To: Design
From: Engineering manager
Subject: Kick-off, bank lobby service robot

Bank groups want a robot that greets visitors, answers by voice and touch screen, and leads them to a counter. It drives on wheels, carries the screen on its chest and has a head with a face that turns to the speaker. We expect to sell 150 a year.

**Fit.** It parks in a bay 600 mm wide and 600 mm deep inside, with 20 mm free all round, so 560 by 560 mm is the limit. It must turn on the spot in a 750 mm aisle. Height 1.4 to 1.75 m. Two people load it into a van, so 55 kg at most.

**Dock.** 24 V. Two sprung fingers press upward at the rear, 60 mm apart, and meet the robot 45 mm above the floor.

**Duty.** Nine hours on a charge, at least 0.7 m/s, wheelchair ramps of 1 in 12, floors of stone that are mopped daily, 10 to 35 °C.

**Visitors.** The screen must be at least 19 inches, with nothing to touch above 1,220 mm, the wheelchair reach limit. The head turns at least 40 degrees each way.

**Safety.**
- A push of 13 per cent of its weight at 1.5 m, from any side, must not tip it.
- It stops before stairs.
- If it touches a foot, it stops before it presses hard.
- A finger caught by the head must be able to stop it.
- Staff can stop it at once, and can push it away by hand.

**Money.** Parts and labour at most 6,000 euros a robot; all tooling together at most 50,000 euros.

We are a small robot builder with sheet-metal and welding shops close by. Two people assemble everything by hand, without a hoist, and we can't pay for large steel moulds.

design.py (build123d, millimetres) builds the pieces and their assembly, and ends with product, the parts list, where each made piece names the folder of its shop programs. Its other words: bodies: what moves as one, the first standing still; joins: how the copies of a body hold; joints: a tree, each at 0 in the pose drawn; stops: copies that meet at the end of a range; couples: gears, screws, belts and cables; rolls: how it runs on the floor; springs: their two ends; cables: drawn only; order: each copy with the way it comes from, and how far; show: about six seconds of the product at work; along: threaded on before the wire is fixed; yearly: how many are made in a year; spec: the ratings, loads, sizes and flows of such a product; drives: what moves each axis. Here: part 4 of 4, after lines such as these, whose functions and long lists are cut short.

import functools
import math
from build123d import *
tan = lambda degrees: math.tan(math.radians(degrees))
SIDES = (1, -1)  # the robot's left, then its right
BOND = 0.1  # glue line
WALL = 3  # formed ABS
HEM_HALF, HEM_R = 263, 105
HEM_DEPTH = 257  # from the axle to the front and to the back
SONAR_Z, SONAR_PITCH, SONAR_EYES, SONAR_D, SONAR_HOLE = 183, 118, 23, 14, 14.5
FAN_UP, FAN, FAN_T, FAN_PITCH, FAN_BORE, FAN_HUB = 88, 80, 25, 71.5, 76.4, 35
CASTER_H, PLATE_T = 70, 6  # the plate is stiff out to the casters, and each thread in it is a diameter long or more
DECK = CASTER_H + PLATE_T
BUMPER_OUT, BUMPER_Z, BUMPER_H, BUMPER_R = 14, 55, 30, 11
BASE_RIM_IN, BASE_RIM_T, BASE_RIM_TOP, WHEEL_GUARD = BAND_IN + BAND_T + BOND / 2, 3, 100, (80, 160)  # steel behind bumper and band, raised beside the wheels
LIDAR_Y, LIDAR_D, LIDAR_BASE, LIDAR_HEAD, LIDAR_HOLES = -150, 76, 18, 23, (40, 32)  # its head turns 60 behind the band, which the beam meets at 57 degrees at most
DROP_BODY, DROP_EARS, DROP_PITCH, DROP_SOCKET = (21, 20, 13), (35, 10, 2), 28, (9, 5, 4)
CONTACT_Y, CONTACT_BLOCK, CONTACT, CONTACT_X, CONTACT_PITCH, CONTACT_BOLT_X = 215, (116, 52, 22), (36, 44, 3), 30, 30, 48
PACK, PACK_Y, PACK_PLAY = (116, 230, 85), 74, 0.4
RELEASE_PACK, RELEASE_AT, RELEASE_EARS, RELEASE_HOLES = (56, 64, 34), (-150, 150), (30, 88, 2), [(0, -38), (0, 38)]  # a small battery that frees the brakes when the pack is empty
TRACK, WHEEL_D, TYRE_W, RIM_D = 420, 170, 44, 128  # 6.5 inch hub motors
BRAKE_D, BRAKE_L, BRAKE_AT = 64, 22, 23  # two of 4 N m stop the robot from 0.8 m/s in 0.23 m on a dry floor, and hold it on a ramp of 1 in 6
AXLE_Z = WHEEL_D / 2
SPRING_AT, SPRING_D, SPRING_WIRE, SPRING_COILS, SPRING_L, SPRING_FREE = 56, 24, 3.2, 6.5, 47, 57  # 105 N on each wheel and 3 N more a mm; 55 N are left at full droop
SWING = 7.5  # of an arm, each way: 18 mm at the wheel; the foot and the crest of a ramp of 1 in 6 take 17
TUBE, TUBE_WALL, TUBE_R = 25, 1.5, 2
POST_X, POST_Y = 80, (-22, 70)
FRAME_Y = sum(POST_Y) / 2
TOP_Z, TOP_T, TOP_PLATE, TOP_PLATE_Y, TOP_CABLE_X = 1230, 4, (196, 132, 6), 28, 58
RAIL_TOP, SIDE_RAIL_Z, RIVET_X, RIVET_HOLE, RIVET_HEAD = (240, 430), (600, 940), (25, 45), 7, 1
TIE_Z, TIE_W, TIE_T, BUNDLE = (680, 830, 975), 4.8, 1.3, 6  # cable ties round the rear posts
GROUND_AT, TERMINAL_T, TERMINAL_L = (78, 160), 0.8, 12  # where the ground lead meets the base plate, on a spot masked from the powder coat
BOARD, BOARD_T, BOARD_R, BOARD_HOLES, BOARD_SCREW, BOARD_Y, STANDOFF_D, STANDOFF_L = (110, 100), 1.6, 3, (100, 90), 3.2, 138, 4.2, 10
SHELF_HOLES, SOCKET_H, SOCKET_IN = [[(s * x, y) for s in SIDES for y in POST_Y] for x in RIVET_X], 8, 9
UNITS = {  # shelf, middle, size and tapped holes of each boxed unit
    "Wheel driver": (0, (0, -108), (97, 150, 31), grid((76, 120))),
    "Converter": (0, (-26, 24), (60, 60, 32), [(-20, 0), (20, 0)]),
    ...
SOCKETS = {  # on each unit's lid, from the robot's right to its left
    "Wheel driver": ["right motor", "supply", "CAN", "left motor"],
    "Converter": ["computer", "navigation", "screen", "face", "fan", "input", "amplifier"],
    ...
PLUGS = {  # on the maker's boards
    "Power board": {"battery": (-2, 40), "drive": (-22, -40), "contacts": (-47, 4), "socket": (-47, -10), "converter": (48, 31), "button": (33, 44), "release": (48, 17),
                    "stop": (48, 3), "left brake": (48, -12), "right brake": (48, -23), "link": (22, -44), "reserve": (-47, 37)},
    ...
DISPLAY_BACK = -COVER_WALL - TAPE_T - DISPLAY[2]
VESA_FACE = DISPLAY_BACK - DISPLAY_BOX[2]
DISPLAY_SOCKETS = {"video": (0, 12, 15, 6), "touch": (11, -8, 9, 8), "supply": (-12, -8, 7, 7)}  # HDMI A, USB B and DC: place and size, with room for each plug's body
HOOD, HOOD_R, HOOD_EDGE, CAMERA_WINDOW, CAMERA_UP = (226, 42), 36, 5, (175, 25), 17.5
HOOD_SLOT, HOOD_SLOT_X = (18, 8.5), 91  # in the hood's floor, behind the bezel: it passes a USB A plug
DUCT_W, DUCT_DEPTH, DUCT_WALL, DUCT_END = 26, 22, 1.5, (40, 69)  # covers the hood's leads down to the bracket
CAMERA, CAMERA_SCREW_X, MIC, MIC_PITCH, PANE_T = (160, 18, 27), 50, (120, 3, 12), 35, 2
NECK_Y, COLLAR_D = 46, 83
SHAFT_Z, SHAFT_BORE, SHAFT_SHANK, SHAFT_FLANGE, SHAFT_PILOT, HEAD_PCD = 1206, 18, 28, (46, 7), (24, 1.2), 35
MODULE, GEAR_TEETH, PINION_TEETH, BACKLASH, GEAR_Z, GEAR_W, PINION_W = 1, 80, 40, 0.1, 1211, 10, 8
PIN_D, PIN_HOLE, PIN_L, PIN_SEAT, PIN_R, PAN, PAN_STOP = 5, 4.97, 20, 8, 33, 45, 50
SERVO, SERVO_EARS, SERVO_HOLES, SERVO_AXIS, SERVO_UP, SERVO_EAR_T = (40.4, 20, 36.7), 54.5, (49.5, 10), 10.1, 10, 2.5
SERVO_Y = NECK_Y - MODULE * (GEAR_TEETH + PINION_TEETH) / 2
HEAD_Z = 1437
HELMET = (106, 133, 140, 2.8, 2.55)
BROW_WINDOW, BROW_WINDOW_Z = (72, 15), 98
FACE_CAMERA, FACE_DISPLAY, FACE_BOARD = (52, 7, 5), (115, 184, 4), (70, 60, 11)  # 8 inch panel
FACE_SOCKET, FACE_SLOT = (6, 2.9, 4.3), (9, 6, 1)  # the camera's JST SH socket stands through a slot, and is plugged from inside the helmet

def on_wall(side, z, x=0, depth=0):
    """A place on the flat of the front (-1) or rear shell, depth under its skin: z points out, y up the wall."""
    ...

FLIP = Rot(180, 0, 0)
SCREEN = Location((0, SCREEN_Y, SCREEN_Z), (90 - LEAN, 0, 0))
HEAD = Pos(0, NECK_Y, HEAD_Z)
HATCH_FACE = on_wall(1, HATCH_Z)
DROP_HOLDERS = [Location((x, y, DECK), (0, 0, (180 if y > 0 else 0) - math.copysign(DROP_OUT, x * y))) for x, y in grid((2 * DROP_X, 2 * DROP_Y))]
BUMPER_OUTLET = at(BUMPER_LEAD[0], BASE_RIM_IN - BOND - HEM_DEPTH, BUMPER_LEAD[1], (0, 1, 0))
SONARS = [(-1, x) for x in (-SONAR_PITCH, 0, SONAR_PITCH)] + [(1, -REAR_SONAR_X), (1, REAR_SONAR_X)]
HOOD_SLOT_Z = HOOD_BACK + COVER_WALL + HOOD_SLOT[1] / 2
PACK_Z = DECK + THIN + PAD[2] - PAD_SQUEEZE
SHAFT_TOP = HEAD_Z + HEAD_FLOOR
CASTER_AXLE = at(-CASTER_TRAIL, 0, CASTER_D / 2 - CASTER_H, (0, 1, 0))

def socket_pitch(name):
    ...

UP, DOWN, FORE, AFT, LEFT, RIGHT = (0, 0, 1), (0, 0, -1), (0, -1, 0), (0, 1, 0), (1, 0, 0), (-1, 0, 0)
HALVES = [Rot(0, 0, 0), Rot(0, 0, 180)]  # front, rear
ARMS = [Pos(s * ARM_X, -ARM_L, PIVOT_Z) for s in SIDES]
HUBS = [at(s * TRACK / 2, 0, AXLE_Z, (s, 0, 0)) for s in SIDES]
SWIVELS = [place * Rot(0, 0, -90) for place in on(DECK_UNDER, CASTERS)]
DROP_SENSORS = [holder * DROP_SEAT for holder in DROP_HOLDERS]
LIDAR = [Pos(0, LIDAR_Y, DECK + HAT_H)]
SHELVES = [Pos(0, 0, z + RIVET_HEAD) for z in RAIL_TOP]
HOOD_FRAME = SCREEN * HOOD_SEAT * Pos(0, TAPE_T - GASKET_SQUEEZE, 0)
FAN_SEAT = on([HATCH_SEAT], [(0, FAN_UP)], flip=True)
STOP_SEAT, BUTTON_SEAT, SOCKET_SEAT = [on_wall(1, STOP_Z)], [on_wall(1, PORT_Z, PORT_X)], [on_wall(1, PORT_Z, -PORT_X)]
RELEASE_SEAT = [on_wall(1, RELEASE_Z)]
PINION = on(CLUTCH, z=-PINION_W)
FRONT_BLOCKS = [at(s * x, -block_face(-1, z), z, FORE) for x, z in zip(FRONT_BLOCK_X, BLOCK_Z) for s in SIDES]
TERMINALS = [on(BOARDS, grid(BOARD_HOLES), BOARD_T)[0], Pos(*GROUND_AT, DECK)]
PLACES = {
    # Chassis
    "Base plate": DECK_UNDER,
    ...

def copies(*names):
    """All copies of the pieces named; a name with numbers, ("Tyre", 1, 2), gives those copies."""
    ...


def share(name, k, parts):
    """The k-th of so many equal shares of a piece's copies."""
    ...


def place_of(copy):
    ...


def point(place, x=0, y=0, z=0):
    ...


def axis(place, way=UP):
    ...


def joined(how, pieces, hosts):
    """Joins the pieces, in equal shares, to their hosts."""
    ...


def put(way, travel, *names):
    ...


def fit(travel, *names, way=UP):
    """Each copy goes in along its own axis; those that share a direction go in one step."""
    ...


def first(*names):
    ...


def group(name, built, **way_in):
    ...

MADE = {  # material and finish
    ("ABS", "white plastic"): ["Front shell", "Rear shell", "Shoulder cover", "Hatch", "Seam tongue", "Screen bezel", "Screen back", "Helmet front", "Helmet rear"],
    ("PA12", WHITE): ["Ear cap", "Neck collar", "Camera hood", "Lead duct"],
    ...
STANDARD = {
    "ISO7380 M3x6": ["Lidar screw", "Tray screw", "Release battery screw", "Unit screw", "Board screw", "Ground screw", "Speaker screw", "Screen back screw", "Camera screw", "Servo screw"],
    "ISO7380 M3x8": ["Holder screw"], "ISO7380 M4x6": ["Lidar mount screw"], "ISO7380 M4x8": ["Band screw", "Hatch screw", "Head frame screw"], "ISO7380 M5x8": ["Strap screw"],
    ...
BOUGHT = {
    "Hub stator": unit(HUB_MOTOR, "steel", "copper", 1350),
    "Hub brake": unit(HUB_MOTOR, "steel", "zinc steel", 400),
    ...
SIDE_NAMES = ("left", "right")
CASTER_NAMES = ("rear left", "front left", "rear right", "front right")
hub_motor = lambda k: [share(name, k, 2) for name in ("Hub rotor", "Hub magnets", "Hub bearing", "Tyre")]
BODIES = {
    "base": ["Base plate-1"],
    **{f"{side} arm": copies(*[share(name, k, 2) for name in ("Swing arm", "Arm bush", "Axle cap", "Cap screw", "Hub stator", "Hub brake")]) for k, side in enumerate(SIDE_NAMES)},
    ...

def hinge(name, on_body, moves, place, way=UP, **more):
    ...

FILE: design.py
JOINTS = [
    hinge("head pan", "base", "head", HEAD, range=[-PAN, PAN]),
    hinge("pan servo", "base", "pinion", PINION[0]),
    *[hinge(f"{side} suspension", "base", f"{side} arm", arm, LEFT, range=[-SWING, SWING]) for side, arm in zip(SIDE_NAMES, ARMS)],
    *[hinge(f"{side} wheel", f"{side} arm", f"{side} wheel", Pos(s * TRACK / 2, 0, AXLE_Z), LEFT) for side, s in zip(SIDE_NAMES, SIDES)],
    *[hinge(f"{corner} swivel", "base", f"{corner} caster", swivel) for corner, swivel in zip(CASTER_NAMES, SWIVELS)],
    *[hinge(f"{corner} caster wheel", f"{corner} caster", f"{corner} caster wheel", swivel * CASTER_AXLE) for corner, swivel in zip(CASTER_NAMES, SWIVELS)],
    hinge("lidar scan", "base", "lidar head", LIDAR[0]),
]

POSTS = [("Front post", 1), ("Rear post", 1), ("Front post", 2), ("Rear post", 2)]
OUTRIGGERS = ["Lower outrigger", "Upper outrigger", "Top outrigger"]
WELDS = [
    *joined("weld", "Base rim", ["Base plate"]), ["Base rim-1", "Base rim-2", "weld"], ["Band rail-1", "Base rim-1", "weld"],
    *[[post, f"Foot bar-{k // 2 + 1}", "weld"] for k, post in enumerate(copies(*POSTS))],
    *[[post, "Top plate-1", "weld"] for post in copies(*POSTS)],
    *[[rail, post, "weld"] for k, rail in enumerate(copies("Cross rail", "Upper rail")) for post in copies(*POSTS[k % 2::2])],
    *[[tie, post, "weld"] for k, tie in enumerate(copies("Side rail", *OUTRIGGERS)) for post in copies(*POSTS[k % 2 * 2:][:2])],
]
JOINS = [
    *WELDS,
    *joined("crimp", "Rivet nut", [("Cross rail", 1, 2, 1, 2), ("Upper rail", 1, 2, 1, 2)]),
    *joined("crimp", "Bracket nut", ["Front post"]),
    *joined("press", "Outrigger nut", OUTRIGGERS),
    *joined("press", "Arm bush", ["Swing arm"]),  # sold oversize for a reamed H7 bore, and drawn as fitted
    *joined("press", "Fork dowel", ["Pivot fork"]),
    *joined("press", "Block insert", [("Contact block", 1, 1), "Front block"]),
    *joined("press", "Contact insert", ["Contact block"]),
    *joined("press", "Board standoff", ["Lower shelf", "Upper shelf"]),
    *joined("press", "Hatch nut", ["Hatch frame"]),
    *joined("press", "Speaker standoff", ["Hatch frame"]),
    *joined("press", "Neck bearing outer", ["Neck housing"]),  # transition fits, K7 and j5, with a circlip behind each
    *joined("press", "Neck bearing inner", ["Neck shaft"]),
    *joined("press", "Stop pin", ["Pan gear"]),
    *joined("press", "Nape nut", ["Head frame"]),
    *joined("snap", "Deck grommet", ["Base plate"]),
    *joined("snap", "Top grommet", ["Top plate"]),
    *joined("snap", "Bracket grommet", ["Screen bracket"]),
    *joined("snap", "Bore circlip", ["Neck housing"]),
    *joined("snap", "Shaft circlip", ["Neck shaft"]),
    *joined("snap", "Clutch circlip", ["Clutch hub"]),
    *joined("tie", "Cable tie", ["Rear post"]),
    *joined("glue", "Bumper", ["Base rim"]),
    *joined("glue", "Bump buffer", ["Base plate"]),
    *joined("glue", "Droop buffer", ["Base plate"]),
    *joined("glue", "Foam pad", [("Battery tray", 1, 1), "Battery strap", ("Head frame", 1, 1)]),  # bumpers, buffers, pads, tape and gasket are self-adhesive
    *joined("glue", "Front block", ["Front shell"]),
    *joined("glue", "Rear block", ["Rear shell"]),
    *joined("glue", "Top block", ["Rear shell"]),
    *joined("glue", "Bezel block", ["Screen bezel"]),
    *joined("glue", "Seam clip", ["Front shell"]),
    *joined("glue", "Seam tongue", ["Shoulder cover"]),
    *joined("glue", "Sonar", [("Front shell", 1, 1, 1), ("Rear shell", 1, 1)]),
    *[[piece, host, "glue"] for piece, host in (
        ("Hatch frame-1", "Rear shell-1"), ("Left shoulder trim-1", "Shoulder cover-1"), ("Right shoulder trim-1", "Shoulder cover-1"),
        ("Display tape-1", "Screen bezel-1"), ("Display tape-1", "Touch glass-1"), ("Hood gasket-1", "Screen bezel-1"),
        ("Microphone array-1", "Camera hood-1"), ("Camera window-1", "Camera hood-1"), ("Lead duct-1", "Screen back-1"),
        ("Face surround-1", "Helmet front-1"), ("Face window-1", "Helmet front-1"), ("Face mask-1", "Helmet front-1"), ("Face display-1", "Face mask-1"),
        ("Face camera-1", "Helmet front-1"), ("Brow window-1", "Helmet front-1"))],
    *joined("glue", "Ear ring", ["Helmet front"]),
    *joined("glue", "Ear cap", ["Ear ring"]),
]

GLASS, HOOD_OUT, HOOD_UP, SKIRT_OUT = axis(SCREEN), axis(HOOD_FRAME), axis(HOOD_FRAME, AFT), axis(HATCH_FACE)
against = lambda way: [-v for v in way]
times = lambda way, length: [v * length for v in way]


def wheel_unit(k):
    half = lambda name: share(name, k, 2)
    return [*group(f"{SIDE_NAMES[k]} fork", [first(half("Pivot fork")), *fit(10, half("Fork dowel"), way=DOWN)], from_=list(DOWN), travel=20), *fit(20, half("Fork screw")),
            *group(f"{SIDE_NAMES[k]} arm", [first(half("Swing arm")), *fit(15, half("Arm bush"))], from_=list(DOWN), travel=60), *fit(65, half("Pivot screw")),
            put(UP, 120, half("Hub stator"), half("Hub brake"), *hub_motor(k)), put(UP, 20, half("Axle cap")), *fit(28, half("Cap screw"))]


def sensor_unit(k):
    one = lambda name: share(name, k, len(DROP_HOLDERS))
    return group(f"{CASTER_NAMES[k]} drop sensor", [first(one("Sensor holder")), *fit(10, one("Drop sensor")), *fit(10, one("Drop sensor screw"))], from_=list(UP), travel=30)


def band_half(k):
    return [put((FORE, AFT)[k], 300, share("Band window", k, 2)), *fit(12, share("Band screw", k, 2))]


def shelf_unit(k, shelf, board):
    units = [name for name, (level, *_) in UNITS.items() if level == k]
    screws = [copy for copy in copies("Unit screw") if place_of(copy).position.Z == SHELVES[k].position.Z]
    return [*group(shelf.lower(), [first(shelf), *fit(15, share("Board standoff", k, 2), way=DOWN), put(UP, 30, *units), {"put": screws, "from": list(DOWN), "travel": 10},
                                   put(UP, 20, board), *([] if k else fit(10, ("Ground terminal", 1))), *fit(10, share("Board screw", k, 2))], path=[times(UP, 6), times(AFT, 480)]),
            *fit(220, share("Shelf screw", k, 2))]


ORDER = [
    first("Base plate"), *fit(40, "Base rim", way=FORE), put(UP, 20, "Band rail"), put(UP, 15, "Deck grommet"), *fit(40, "Bumper", way=FORE),
    *group("contacts", [first("Contact block"), *fit(12, ("Block insert", 1, 2), "Contact insert"), *fit(10, "Charging contact"), *fit(12, "Contact screw")], from_=list(DOWN), travel=40),
    *fit(15, "Contact block screw"),
    put(DOWN, 40, "Caster plate", "Caster fork", "Caster wheel"), put(UP, 15, ("Caster nut", 1, 3)), {"put": copies(("Caster nut", 2, 4)), "path": [times(UP, 15), times(AFT, 30)]},
    put(DOWN, 20, "Bump buffer"), put(UP, 20, "Droop buffer"), *wheel_unit(0), *wheel_unit(1),
    put(UP, 60, "Wheel spring"), put(UP, 40, "Spring cap"), *fit(50, "Spring cap screw"),
    *[step for k in range(len(DROP_HOLDERS)) for step in sensor_unit(k)], put(UP, 20, "Battery tray"), *fit(10, "Holder screw", "Tray screw"), put(UP, 20, ("Foam pad", 1, 2)),
    *fit(10, ("Ground terminal", 2)), *fit(10, "Ground screw"), put(UP, 30, "Release battery"), *fit(10, "Release battery screw"),
    *group("lidar", [first("Lidar mount"), put(UP, 20, "Lidar base", "Lidar head"), *fit(10, "Lidar screw")], from_=list(UP), travel=60), *fit(10, "Lidar mount screw"),
    *group("frame", [
        first(("Foot bar", 1)), put(UP, 20, *POSTS[:2]), put(LEFT, 40, ("Side rail", 1, 3)), put(RIGHT, 20, "Cross rail", "Upper rail"), put(RIGHT, 20, *POSTS[2:]), put(DOWN, 20, ("Foot bar", 2)),
        put(RIGHT, 40, ("Side rail", 2, 4)), put(UP, 20, "Top plate"), *[put(way, 60, *[(name, k + 1) for name in OUTRIGGERS]) for k, way in enumerate((LEFT, RIGHT))],
        *fit(10, "Outrigger nut"), *fit(20, "Rivet nut", "Bracket nut"), put(UP, 15, "Top grommet")], from_=list(UP), travel=120),
    *fit(20, "Frame screw"),
    *shelf_unit(0, "Lower shelf", "Power board"), *shelf_unit(1, "Upper shelf", "Base controller"),
    *group("neck bearings", [first("Neck housing"), put(UP, 60, ("Neck bearing outer", 1), ("Neck bearing inner", 1)), put(UP, 50, "Bearing spacer", "Inner spacer"),
                             put(UP, 20, ("Neck bearing outer", 2), ("Neck bearing inner", 2)), put(UP, 12, "Bore circlip"), put(UP, 90, "Neck shaft")], from_=list(UP), travel=40),
    *fit(20, "Housing screw"), put(DOWN, 35, "Gear spacer"), *fit(8, "Gear key"),
    *group("pan gear", [first("Pan gear"), put(UP, 15, "Stop pin")], from_=list(DOWN), travel=35), put(DOWN, 10, "Shaft circlip"),
    put(UP, 40, "Pan servo", "Servo output"), *fit(10, "Servo screw"),
    *group("slip clutch", [first("Clutch hub"), *[put(DOWN, 20, piece) for piece in ("Pan pinion", ("Clutch shim", 1), ("Clutch wave washer", 1), ("Clutch wave washer", 2), ("Clutch shim", 2), "Clutch circlip")]],
           from_=list(DOWN), travel=20),
    *fit(25, "Pinion screw"),
    *group("screen bracket", [first("Screen bracket"), *fit(12, "Bracket grommet")], from_=list(FORE), travel=100), *fit(25, "Bracket screw"),
    *group("shoulders", [first("Shoulder cover"), put(UP, 100, "Left shoulder trim", "Right shoulder trim"), *fit(20, "Seam tongue", way=DOWN)], from_=list(UP), travel=150),
    put(UP, 45, "Neck collar"), *fit(40, "Collar screw"),
    *group("head frame", [first("Head frame"), *fit(8, "Nape nut"), *fit(10, ("Foam pad", 4, 5))], from_=list(UP), travel=20), *fit(220, "Head frame screw"),
    *group("face", [
        first("Helmet front"), put(AFT, 110, "Face mask"), put(AFT, 110, "Face display"), put(FORE, 20, "Face window", "Face surround"),
        put(FORE, 15, "Face camera"), put(FORE, 10, "Brow window"), *fit(25, "Ear ring"), *fit(15, "Ear cap")], from_=list(FORE), travel=180),
    *fit(14, "Face screw"), put(AFT, 150, "Helmet rear"), *fit(110, "Helmet screw"),
    {"put": copies("Cable tie"), "in_place": "tied"},
    *[step for k in range(len(FRONT_BLOCKS)) for step in group(f"front block {k + 1}", [first(("Front block", k + 1)), *fit(12, ("Block insert", k + 3))], from_=list(FORE), travel=30)],
    *fit(15, "Front shell screw"),
    # From here on, each step can be undone on the finished robot, with the head in place; the front shell then takes its blocks along
    *band_half(0),
    *group("front shell", [first("Front shell"), put(AFT, 30, "Seam clip", ("Sonar", 1, 2, 3))], from_=list(FORE), travel=300),
    *group("screen", [
        first("Screen bezel"), *fit(10, "Hood gasket"),
        *group("camera", [first("Camera hood"), {"put": copies("Microphone array"), "path": [times(HOOD_UP, -20), times(HOOD_OUT, 40)]}, put(HOOD_OUT, 45, "Depth camera"),
                          *fit(10, "Camera screw"), *fit(10, "Camera window")], from_=HOOD_UP, travel=20),
        *fit(14, "Hood screw"), put(against(GLASS), 35, "Display tape", "Bezel block"), put(against(GLASS), 40, "Touch display", "Touch glass"), *fit(20, "Screen back"), *fit(12, "Screen back screw", "Bezel screw"),
        put(against(GLASS), 30, "Lead duct")], from_=GLASS, travel=60),
    *fit(15, "Display screw"),
    {"put": copies("Battery"), "path": [times(UP, 24), times(AFT, 340)]},
    *group("strap", [first("Battery strap"), put(DOWN, 100, ("Foam pad", 3))], path=[times(UP, 20), times(AFT, 200)]),
    {"put": copies("Strap screw"), "path": [times(UP, 30), times(AFT, 200)]},
    *band_half(1),
    *group("rear shell", [
        first("Rear shell"), put(FORE, 30, "Rear block", "Top block", ("Sonar", 4, 5)),
        *group("hatch frame", [first("Hatch frame"), *fit(8, "Hatch nut"), *fit(10, "Speaker standoff", way=DOWN), *fit(12, "Speaker", way=DOWN), *fit(10, "Speaker screw")], from_=against(SKIRT_OUT), travel=20),
        *fit(40, "Power button", "Release button", "Charging socket"), *fit(35, "Power button nut", "Release button nut", "Charging socket nut"),
        *fit(20, "Stop button", "Stop button head"), *fit(20, "Stop button nut"), *fit(20, "Stop button contacts", way=DOWN)], from_=list(AFT), travel=300),
    *fit(25, "Rear shell screw"),
    *group("hatch", [first("Hatch"), *fit(20, "Fan frame", "Fan rotor"), *fit(14, "Fan screw")], from_=SKIRT_OUT, travel=45), *fit(12, "Hatch screw"),
]


def lead(d, *stations, finish="black rubber"):
    """A cable from corner to corner, bent to four diameters' radius; a body's name says what carries the corners after it."""
    body, corners = "base", []
    for station in stations:
        if isinstance(station, str):
            body = station
        else:
            corners.append((body, Vector(station)))
    ways = [b - a for (_, a), (_, b) in zip(corners, corners[1:])]
    room = [way.length / (1.05 if k in (0, len(ways) - 1) else 2.1) for k, way in enumerate(ways)]
    through = [(*corners[0], ways[0])]
    for k, ((body, corner), before, after) in enumerate(zip(corners[1:], ways, ways[1:])):
        back = min(max(4 * d * tan(before.get_angle(after) / 2), d), *room[k:k + 2])
        through += [(body, corner - before.normalized() * back, before), (body, corner + after.normalized() * back, after)]
    through.append((*corners[-1], ways[-1]))
    return {"d": d, "finish": finish, "through": [[body, [round(v, 2) for v in spot], [round(v, 4) for v in way.normalized()]] for body, spot, way in through]}


def tap_off(name, socket, rise):
    """A unit's socket or a board's plug, and the corner at a height above its shelf."""
    if name in PLUGS:
        x, y, z = point(PLACES[name][0], *PLUGS[name][socket], BOARD_T)
    else:
        _, length, height = UNITS[name][2]
        x, y, z = point(PLACES[name][0], (SOCKETS[name].index(socket) - (len(SOCKETS[name]) - 1) / 2) * socket_pitch(name), length / 2 - SOCKET_IN, height + SOCKET_H)
    return [(x, y, z), (x, y, max(top for top in RAIL_TOP if top < z) + rise)]


def run(d, start, *via, to=None, finish="black rubber"):
    """From a socket to another, or to the last corner; a corner of two numbers keeps the height of the socket's corner beside it."""
    begin, end = tap_off(*start), tap_off(*to)[::-1] if to else []
    middle = [corner if isinstance(corner, str) or len(corner) == 3 else (*corner, (begin[1] if k == 0 else end[0])[2]) for k, corner in enumerate(via)]
    return lead(d, *begin, *middle, *end, finish=finish)


def sensor_lead(plug, lane_z, *last):
    """Down beside the shelves, and along a lane over the deck."""
    x, y, _ = tap_off("Base controller", plug, 0)[0]
    side = math.copysign(1, x)
    return run(3, ("Base controller", plug, 45), (side * RISER_X, y), (side * RISER_X, y, lane_z + 30), (side * LANE_X, y, lane_z), *last, finish="grey rubber")


def into(place, depth, straight, x=0, y=0):
    """The last stretch to a part's back."""
    return [point(place, x, y, -depth - straight), point(place, x, y, -depth)]


def slack(x, y, z, drop):
    """A hanging loop, so that the rear shell can be drawn back 300 mm and unplugged; it starts and ends at height z."""
    return [(x, y, z), (x, y, z - drop), (x, y + 32, z - drop), (x, y + 32, z)]


def down_duct(x, start):
    """From the hood's slot, behind the screen and through the bracket's top into the chest."""
    back = DISPLAY_BACK - DUCT_DEPTH + DUCT_WALL + 2.5
    return [point(HOOD_FRAME, HOOD_SLOT_X + x, start, HOOD_SLOT_Z), point(HOOD_FRAME, HOOD_SLOT_X + x, -5, HOOD_SLOT_Z), point(SCREEN, 72 + x, 122, back),
            point(SCREEN, DUCT_END[0] + x, DUCT_END[1], back), point(SCREEN, 22 + x, 38, back), point(SCREEN, x - 10, 30, -110)]


def to_display(socket, straight):
    return into(SCREEN, -VESA_FACE - 4, straight, *DISPLAY_SOCKETS[socket][:2])


def up_post(side, y, d):
    """Under the ties, along the inner face of a rear post."""
    return [(side * (POST_X - TUBE / 2 - d / 2 - off), POST_Y[1] + y, z) for off, z in ((40 + 2.5 * y, TIE_Z[0] - 85), (0.05, TIE_Z[0] - 35), (0.05, TIE_Z[-1] + 30))]


def through_neck(x, y):
    """Up the bore of the neck shaft; the free length from the last tie takes the twist."""
    return [(x, NECK_Y + y, SHAFT_Z - 70), "head", (x, NECK_Y + y, SHAFT_TOP + 25)]


RISER_X, LANE_X = 77, 116  # the harness: beside the shelves, and over the deck
SONAR_BACK, FACE_BACK = 17, FACE_DISPLAY[2] + FACE_BOARD[2]
# A lead of 3 mm or more is a sheathed cable of several cores. Its plugs aren't drawn, nor the ties on the shelves and the deck
# Rails. 24 V from the pack, 19 A peak, through a 20 A fuse. Every fuse sits in a holder.
#   Switched 24 V, 5.5 A: the power button turns on a transistor with a soft start. It feeds the converter (5 A fuse) and the control circuit (3 A fuse).
#   Run, 24 V 0.7 A: from the control circuit through the stop button's first contact and the guard's transistor. It feeds the coil of each drive relay, the precharge and the brakes,
#     each through a second transistor that the processor must hold on. The processor reads the run rail, the brakes, the drive rail and the point between the relays,
#     and so finds a shorted transistor or a welded contact before each start.
#   Guard: a latch on the base controller, which comparators clear without the processor when a safety edge is pressed, a drop sensor loses the floor or one of their leads breaks;
#     so does a watchdog of its own when the heartbeat stops. It is set again only by a fresh pulse, while all of them are clear.
#   Drive rail, 24 V 13.2 A: through the two relays in series, closed after a precharge through 10 ohm, to the wheel driver and (2 A fuse) to the servo's own 5 V 3 A regulator.
#   Brakes, 24 V 0.3 A each: springs close them when the stop button is pressed, the guard trips, the power fails or the controller resets. The release button (1 A fuse) feeds them from the pack or, when that is empty, from the release battery, each through a diode; the pack charges that battery through a diode and a resistor.
#   12 V, 8 A, from the converter: computer, navigation unit, touch display, face display, amplifier, fan.
#   5 V 1 A and 3.3 V on the base controller: sonars, drop sensors, processor. Charging: contacts or socket, 5 A fuse and diode, to the pack.
# Each hub motor, with its Hall sensors and encoder: wheel driver, one hybrid lead through the hollow axle; the driver hears the controller on CAN, and ramps at 1 m/s2.
# Each brake: power board, a lead of its own. Pan servo (one serial wire, on which it answers with its position and current), five sonars, four drop sensors, two safety edges, the stop button's second contact: base controller.
# Lidar: navigation unit. Displays, both cameras and microphones: computer, a lead each. Loudspeakers: amplifier.
# The head's leads go up the neck's bore by their small ends: first the micro HDMI plug (12 x 7), then the JST plugs (8 x 5 at most) beside its cable.
CABLES = [
    run(7, ("Power board", "battery", 62), (0, 232), (0, 232, PACK_Z + PACK[2] - 22), (0, PACK_Y + PACK[1] / 2 + 8, PACK_Z + PACK[2] - 22), finish="red rubber"),
    run(7, ("Power board", "drive", 125), to=("Wheel driver", "supply", 125), finish="red rubber"),
    *[run(7, ("Wheel driver", f"{side} motor", 100), (s * RISER_X, 16), (s * RISER_X, 16, 230), (s * 104, 0, 175), f"{side} arm", (s * 104, 0, AXLE_Z), (s * (TRACK / 2 - 20), 0, AXLE_Z)) for side, s in zip(SIDE_NAMES, SIDES)],
    *[run(3, ("Power board", f"{side} brake", 70 + 4 * s), (s * 82, 110), (s * 82, 110, 270), (s * 150, 70, 230), (s * (TRACK / 2 - BRAKE_AT - BRAKE_L / 2), 0, 190), f"{side} arm",
          point(hub, 0, BRAKE_D / 2 + 20, -BRAKE_AT - BRAKE_L / 2), point(hub, 0, BRAKE_D / 2, -BRAKE_AT - BRAKE_L / 2)) for side, s, hub in zip(SIDE_NAMES, SIDES, HUBS)],
    run(4, ("Power board", "converter", 78), (60, 108), to=("Converter", "input", 78), finish="red rubber"),
    *[lead(2.5, *[(x, y + 2 * s, z) for x, y, z in tap_off("Power board", "contacts", 50 - 2 * s)], *[(2 * s - 70, 212, z) for z in (RAIL_TOP[0] + 50 - 2 * s, DECK + 13 - 2 * s)],
           (3 * s, CONTACT_Y + 3 * s, DECK + 13 - 2 * s), (3 * s, CONTACT_Y + 3 * s, 61), (s * (CONTACT_X - 10), CONTACT_Y, 61),
          (s * (CONTACT_X - 10), CONTACT_Y, CASTER_H - CONTACT_BLOCK[2]), finish=finish) for s, finish in zip(SIDES, ("red rubber", "black rubber"))],
    run(4, ("Power board", "socket", 100), *slack(-125, 150, 340, 150), (-60, 182, 345), *into(SOCKET_SEAT[0], 19, 25), finish="red rubber"),
    run(3, ("Power board", "button", 100), *slack(135, 150, 340, 150), (60, 182, 345), *into(BUTTON_SEAT[0], 29, 14)),
    run(3, ("Power board", "release", 104), (86, 100), (86, 100, 520), (20, 40, 560), (20, 10, 800), *slack(0, 10, 800, 150), *into(RELEASE_SEAT[0], 29, 25)),
    run(4, ("Power board", "stop", 90), (84, 92), (84, 92, 520), (40, 108, 550), *up_post(-1, 8, 4), *slack(-30, 10, 1030, 150), *into(STOP_SEAT[0], 47, 25)),
    run(3, ("Power board", "reserve", 30), (-100, 175), (-100, 175, 135), (*RELEASE_AT, 135), (*RELEASE_AT, DECK + RELEASE_PACK[2] + SOCKET_H), finish="red rubber"),
    run(6, ("Power board", "link", 110), (-84, 186), (-84, 186), to=("Base controller", "link", 48)),
    run(3, ("Base controller", "CAN", 40), (-84, 92), (-84, 92, 385), (-40, 92, 385), to=("Wheel driver", "CAN", 145)),
    run(3, ("Base controller", "serial", 62), to=("Navigation unit", "serial", 62)),
    run(3, ("Base controller", "servo", 70), (45, 100, 530), *up_post(1, 9.3, 3), (TOP_CABLE_X, FRAME_Y, 1150), *[(x, y, 1256) for x, y in ((TOP_CABLE_X, FRAME_Y), (TOP_CABLE_X, SERVO_Y), (SERVO_AXIS, SERVO_Y))]),
    *[sensor_lead(plug, z, (math.copysign(LANE_X, x or 1), side * 185, z), *into(on_wall(side, SONAR_Z, x, WALL + BOND), SONAR_BACK, 22))
      for plug, z, (side, x) in zip(("right front sonar", "middle sonar", "left front sonar", "right rear sonar", "left rear sonar"), (183, 175, 183, 150, 150), SONARS)],
    *[sensor_lead(f"{plug} drop", 166, *[(math.copysign(LANE_X, sensor.position.X), -108, 166)] * ("front" in plug), *into(sensor, DROP_SOCKET[2], 24)) for plug, sensor in zip(("left rear", "left front", "right rear", "right front"), DROP_SENSORS)],
    *[sensor_lead(f"{end} edge", 112, *[(LANE_X, -125, 112)] * (end == "front"), point(half * BUMPER_OUTLET, z=70), point(half * BUMPER_OUTLET, z=2 * BASE_RIM_T)) for end, half in zip(("front", "rear"), HALVES)],
    run(3.5, ("Navigation unit", "lidar", 62), (-RISER_X, 45), (-RISER_X, 45, 200), (-98, 45, 140), (-98, -68, 140), (0, -68, 100), (0, LIDAR_Y + LIDAR_D / 2, 100)),
    run(5, ("Computer", "Ethernet", 88), to=("Navigation unit", "Ethernet", 88), finish="blue rubber"),
    run(3, ("Computer", "audio", 80), (84, 32), (84, 32), to=("Amplifier", "audio", 58)),
    run(3, ("Converter", "amplifier", 60), to=("Amplifier", "supply", 60), finish="red rubber"),
    run(4, ("Converter", "computer", 66), (-86, 36), (-86, 36), (-47, 0), to=("Computer", "supply", 84), finish="red rubber"),
    run(3, ("Converter", "navigation", 74), (-72, 28), (-72, 28), to=("Navigation unit", "supply", 72), finish="red rubber"),
    *[lead(1.5, *[(x + s, y + s, z + s * (z > RAIL_TOP[0] + 60)) for x, y, z in (*tap_off("Converter", "fan", 82), (-36, 64, 322), (-72, 52, 322), (-72, 52, 520), (-30, 60, 545))],
           *into(FAN_SEAT[0] * FLIP, FAN_T, 25, -2 * s, FAN / 2 - 1), finish=finish) for s, finish in zip(SIDES, ("red rubber", "black rubber"))],
    lead(2.5, point(TERMINALS[0], 0, TERMINAL_L, 1.7), point(TERMINALS[0], 0, 32, 1.7), point(TERMINALS[1], 0, 55, 120), point(TERMINALS[1], 0, 55, 1.7), point(TERMINALS[1], 0, TERMINAL_L, 1.7), finish="green rubber"),
    run(4, ("Converter", "screen", 150), (-84, 12), (-84, 12, 535), *up_post(-1, -8, 4), *to_display("supply", 105), finish="red rubber"),
    run(6, ("Computer", "screen", 115), *up_post(1, -4.7, 6), *to_display("video", 95)),
    run(3.5, ("Computer", "touch", 100), *up_post(1, -9.6, 3.5), *to_display("touch", 80)),
    run(3, ("Converter", "face", 160), (-72, 0), (-72, 0, 500), *up_post(-1, 0, 3), *through_neck(-4, -3), *into(PLACES["Face display"][0], FACE_BACK, 35, -20, -15), finish="red rubber"),
    run(5, ("Computer", "face", 130), *up_post(1, 1.1, 5), *through_neck(3.5, -2), *into(PLACES["Face display"][0], FACE_BACK, 45, 10)),
    run(3, ("Computer", "face camera", 145), *up_post(1, 5.6, 3), *through_neck(-1, 4.5), point(HEAD, -42, -20, 40), point(HEAD, -42, -40, BROW_WINDOW_Z), *into(PLACES["Face camera"][0], FACE_CAMERA[2] + FACE_SOCKET[2], 21)),
    *[run(3, ("Amplifier", f"{side} speaker", 66 + 3 * s), (72, 43 + 7 * s), (72, 43 + 7 * s, 545 + 15 * s), *[(10, 55, 550)] * (side == "right"), *slack(s * 30, 45, 690, 150), *into(speaker, 33, 20)) for side, s, speaker in zip(SIDE_NAMES, SIDES, PLACES["Speaker"][::-1])],
    run(3.5, ("Computer", "depth camera", 105), *up_post(-1, -4, 3.5), *down_duct(0.5, CAMERA_UP)[::-1], point(HOOD_FRAME, CAMERA[0] / 2, CAMERA_UP, HOOD_SLOT_Z)),
    run(3, ("Computer", "microphones", 120), *up_post(-1, 4, 3), *down_duct(5, 30)[::-1], point(PLACES["Microphone array"][0], MIC[0] / 2, -0.5)),
]

product = {
    "name": "Bank lobby service robot",
    "yearly": 150,
    "pieces": {
        **{name: {"folder": name.lower().replace(" ", "_"), "material": material, "finish": finish} for (material, finish), names in MADE.items() for name in names},
        **{name: {"bought": bought + " with a locking nylon patch" * bought.startswith("ISO")} for bought, names in STANDARD.items() for name in names},
        **BOUGHT,
    },
    "bodies": BODIES,
    "joins": JOINS,
    "joints": JOINTS,
    "stops": [
        *[{"joint": f"{side} suspension", "at": end, "between": [f"{name}-{k + 1}" for name in pair]} for k, side in enumerate(SIDE_NAMES)
          for end, pair in ((SWING, ("Swing arm", "Bump buffer")), (-SWING, ("Axle cap", "Droop buffer")))],
    ],
    "couples": [{"follows": "pan servo", "drive": "head pan", "ratio": -GEAR_TEETH / PINION_TEETH, "between": ["Pan pinion-1", "Pan gear-1"]}],
    "springs": [
        *[{"copy": copy, "from": [f"{side} arm", point(place_of(copy))], "to": ["base", point(place_of(copy), z=SPRING_L)]} for copy, side in zip(copies("Wheel spring"), SIDE_NAMES)],
    ],
    "drives": [
        *[{"joint": f"{side} wheel", "by": [f"Hub stator-{k + 1}", f"Hub rotor-{k + 1}"], "rated": 5, "peak": 12, "speed": 540, "brake": True} for k, side in enumerate(SIDE_NAMES)],
        {"joint": "head pan", "by": ["Pan servo-1", "Servo output-1"], "rated": 1.2, "peak": 1.5, "speed": 60},  # the peak is where the clutch slips; the servo then draws 0.9 A of the 2.7 at which it would stall
        {"joint": "lidar scan", "by": ["Lidar base-1", "Lidar head-1"], "rated": 0.005, "peak": 0.01, "speed": 3600},
    ],
    "rolls": {"along": list(FORE), "wheels": [*[[f"{side} wheel", f"Tyre-{k + 1}"] for k, side in enumerate(SIDE_NAMES)],
                                              *[[f"{corner} caster wheel", f"Caster wheel-{k + 1}"] for k, corner in enumerate(CASTER_NAMES)]]},
    "cables": CABLES,
    "order": ORDER,
    "show": [
        {"move": {"roll": 350, "lidar scan": 1080}, "seconds": 1.6},
        {"move": {"head pan": PAN}, "seconds": 0.9},
        {"move": {"head pan": -PAN}, "seconds": 1.6},
        {"light": True, "seconds": 0.5},
        {"move": {"head pan": 0, "roll": 700, "lidar scan": 2160}, "seconds": 1.6},
    ],
    "spec": {
        "size": [2 * (HEM_HALF + BUMPER_OUT), 2 * (HEM_DEPTH + BUMPER_OUT), HEAD_Z + HELMET[1]],
        "grams": 52000,
        "volts": 24, "watts": 59, "run_hours": 9,  # the mean of a working day; the brakes draw current only while it drives, and it docks with a quarter of its charge left while the pack is new
    },
}
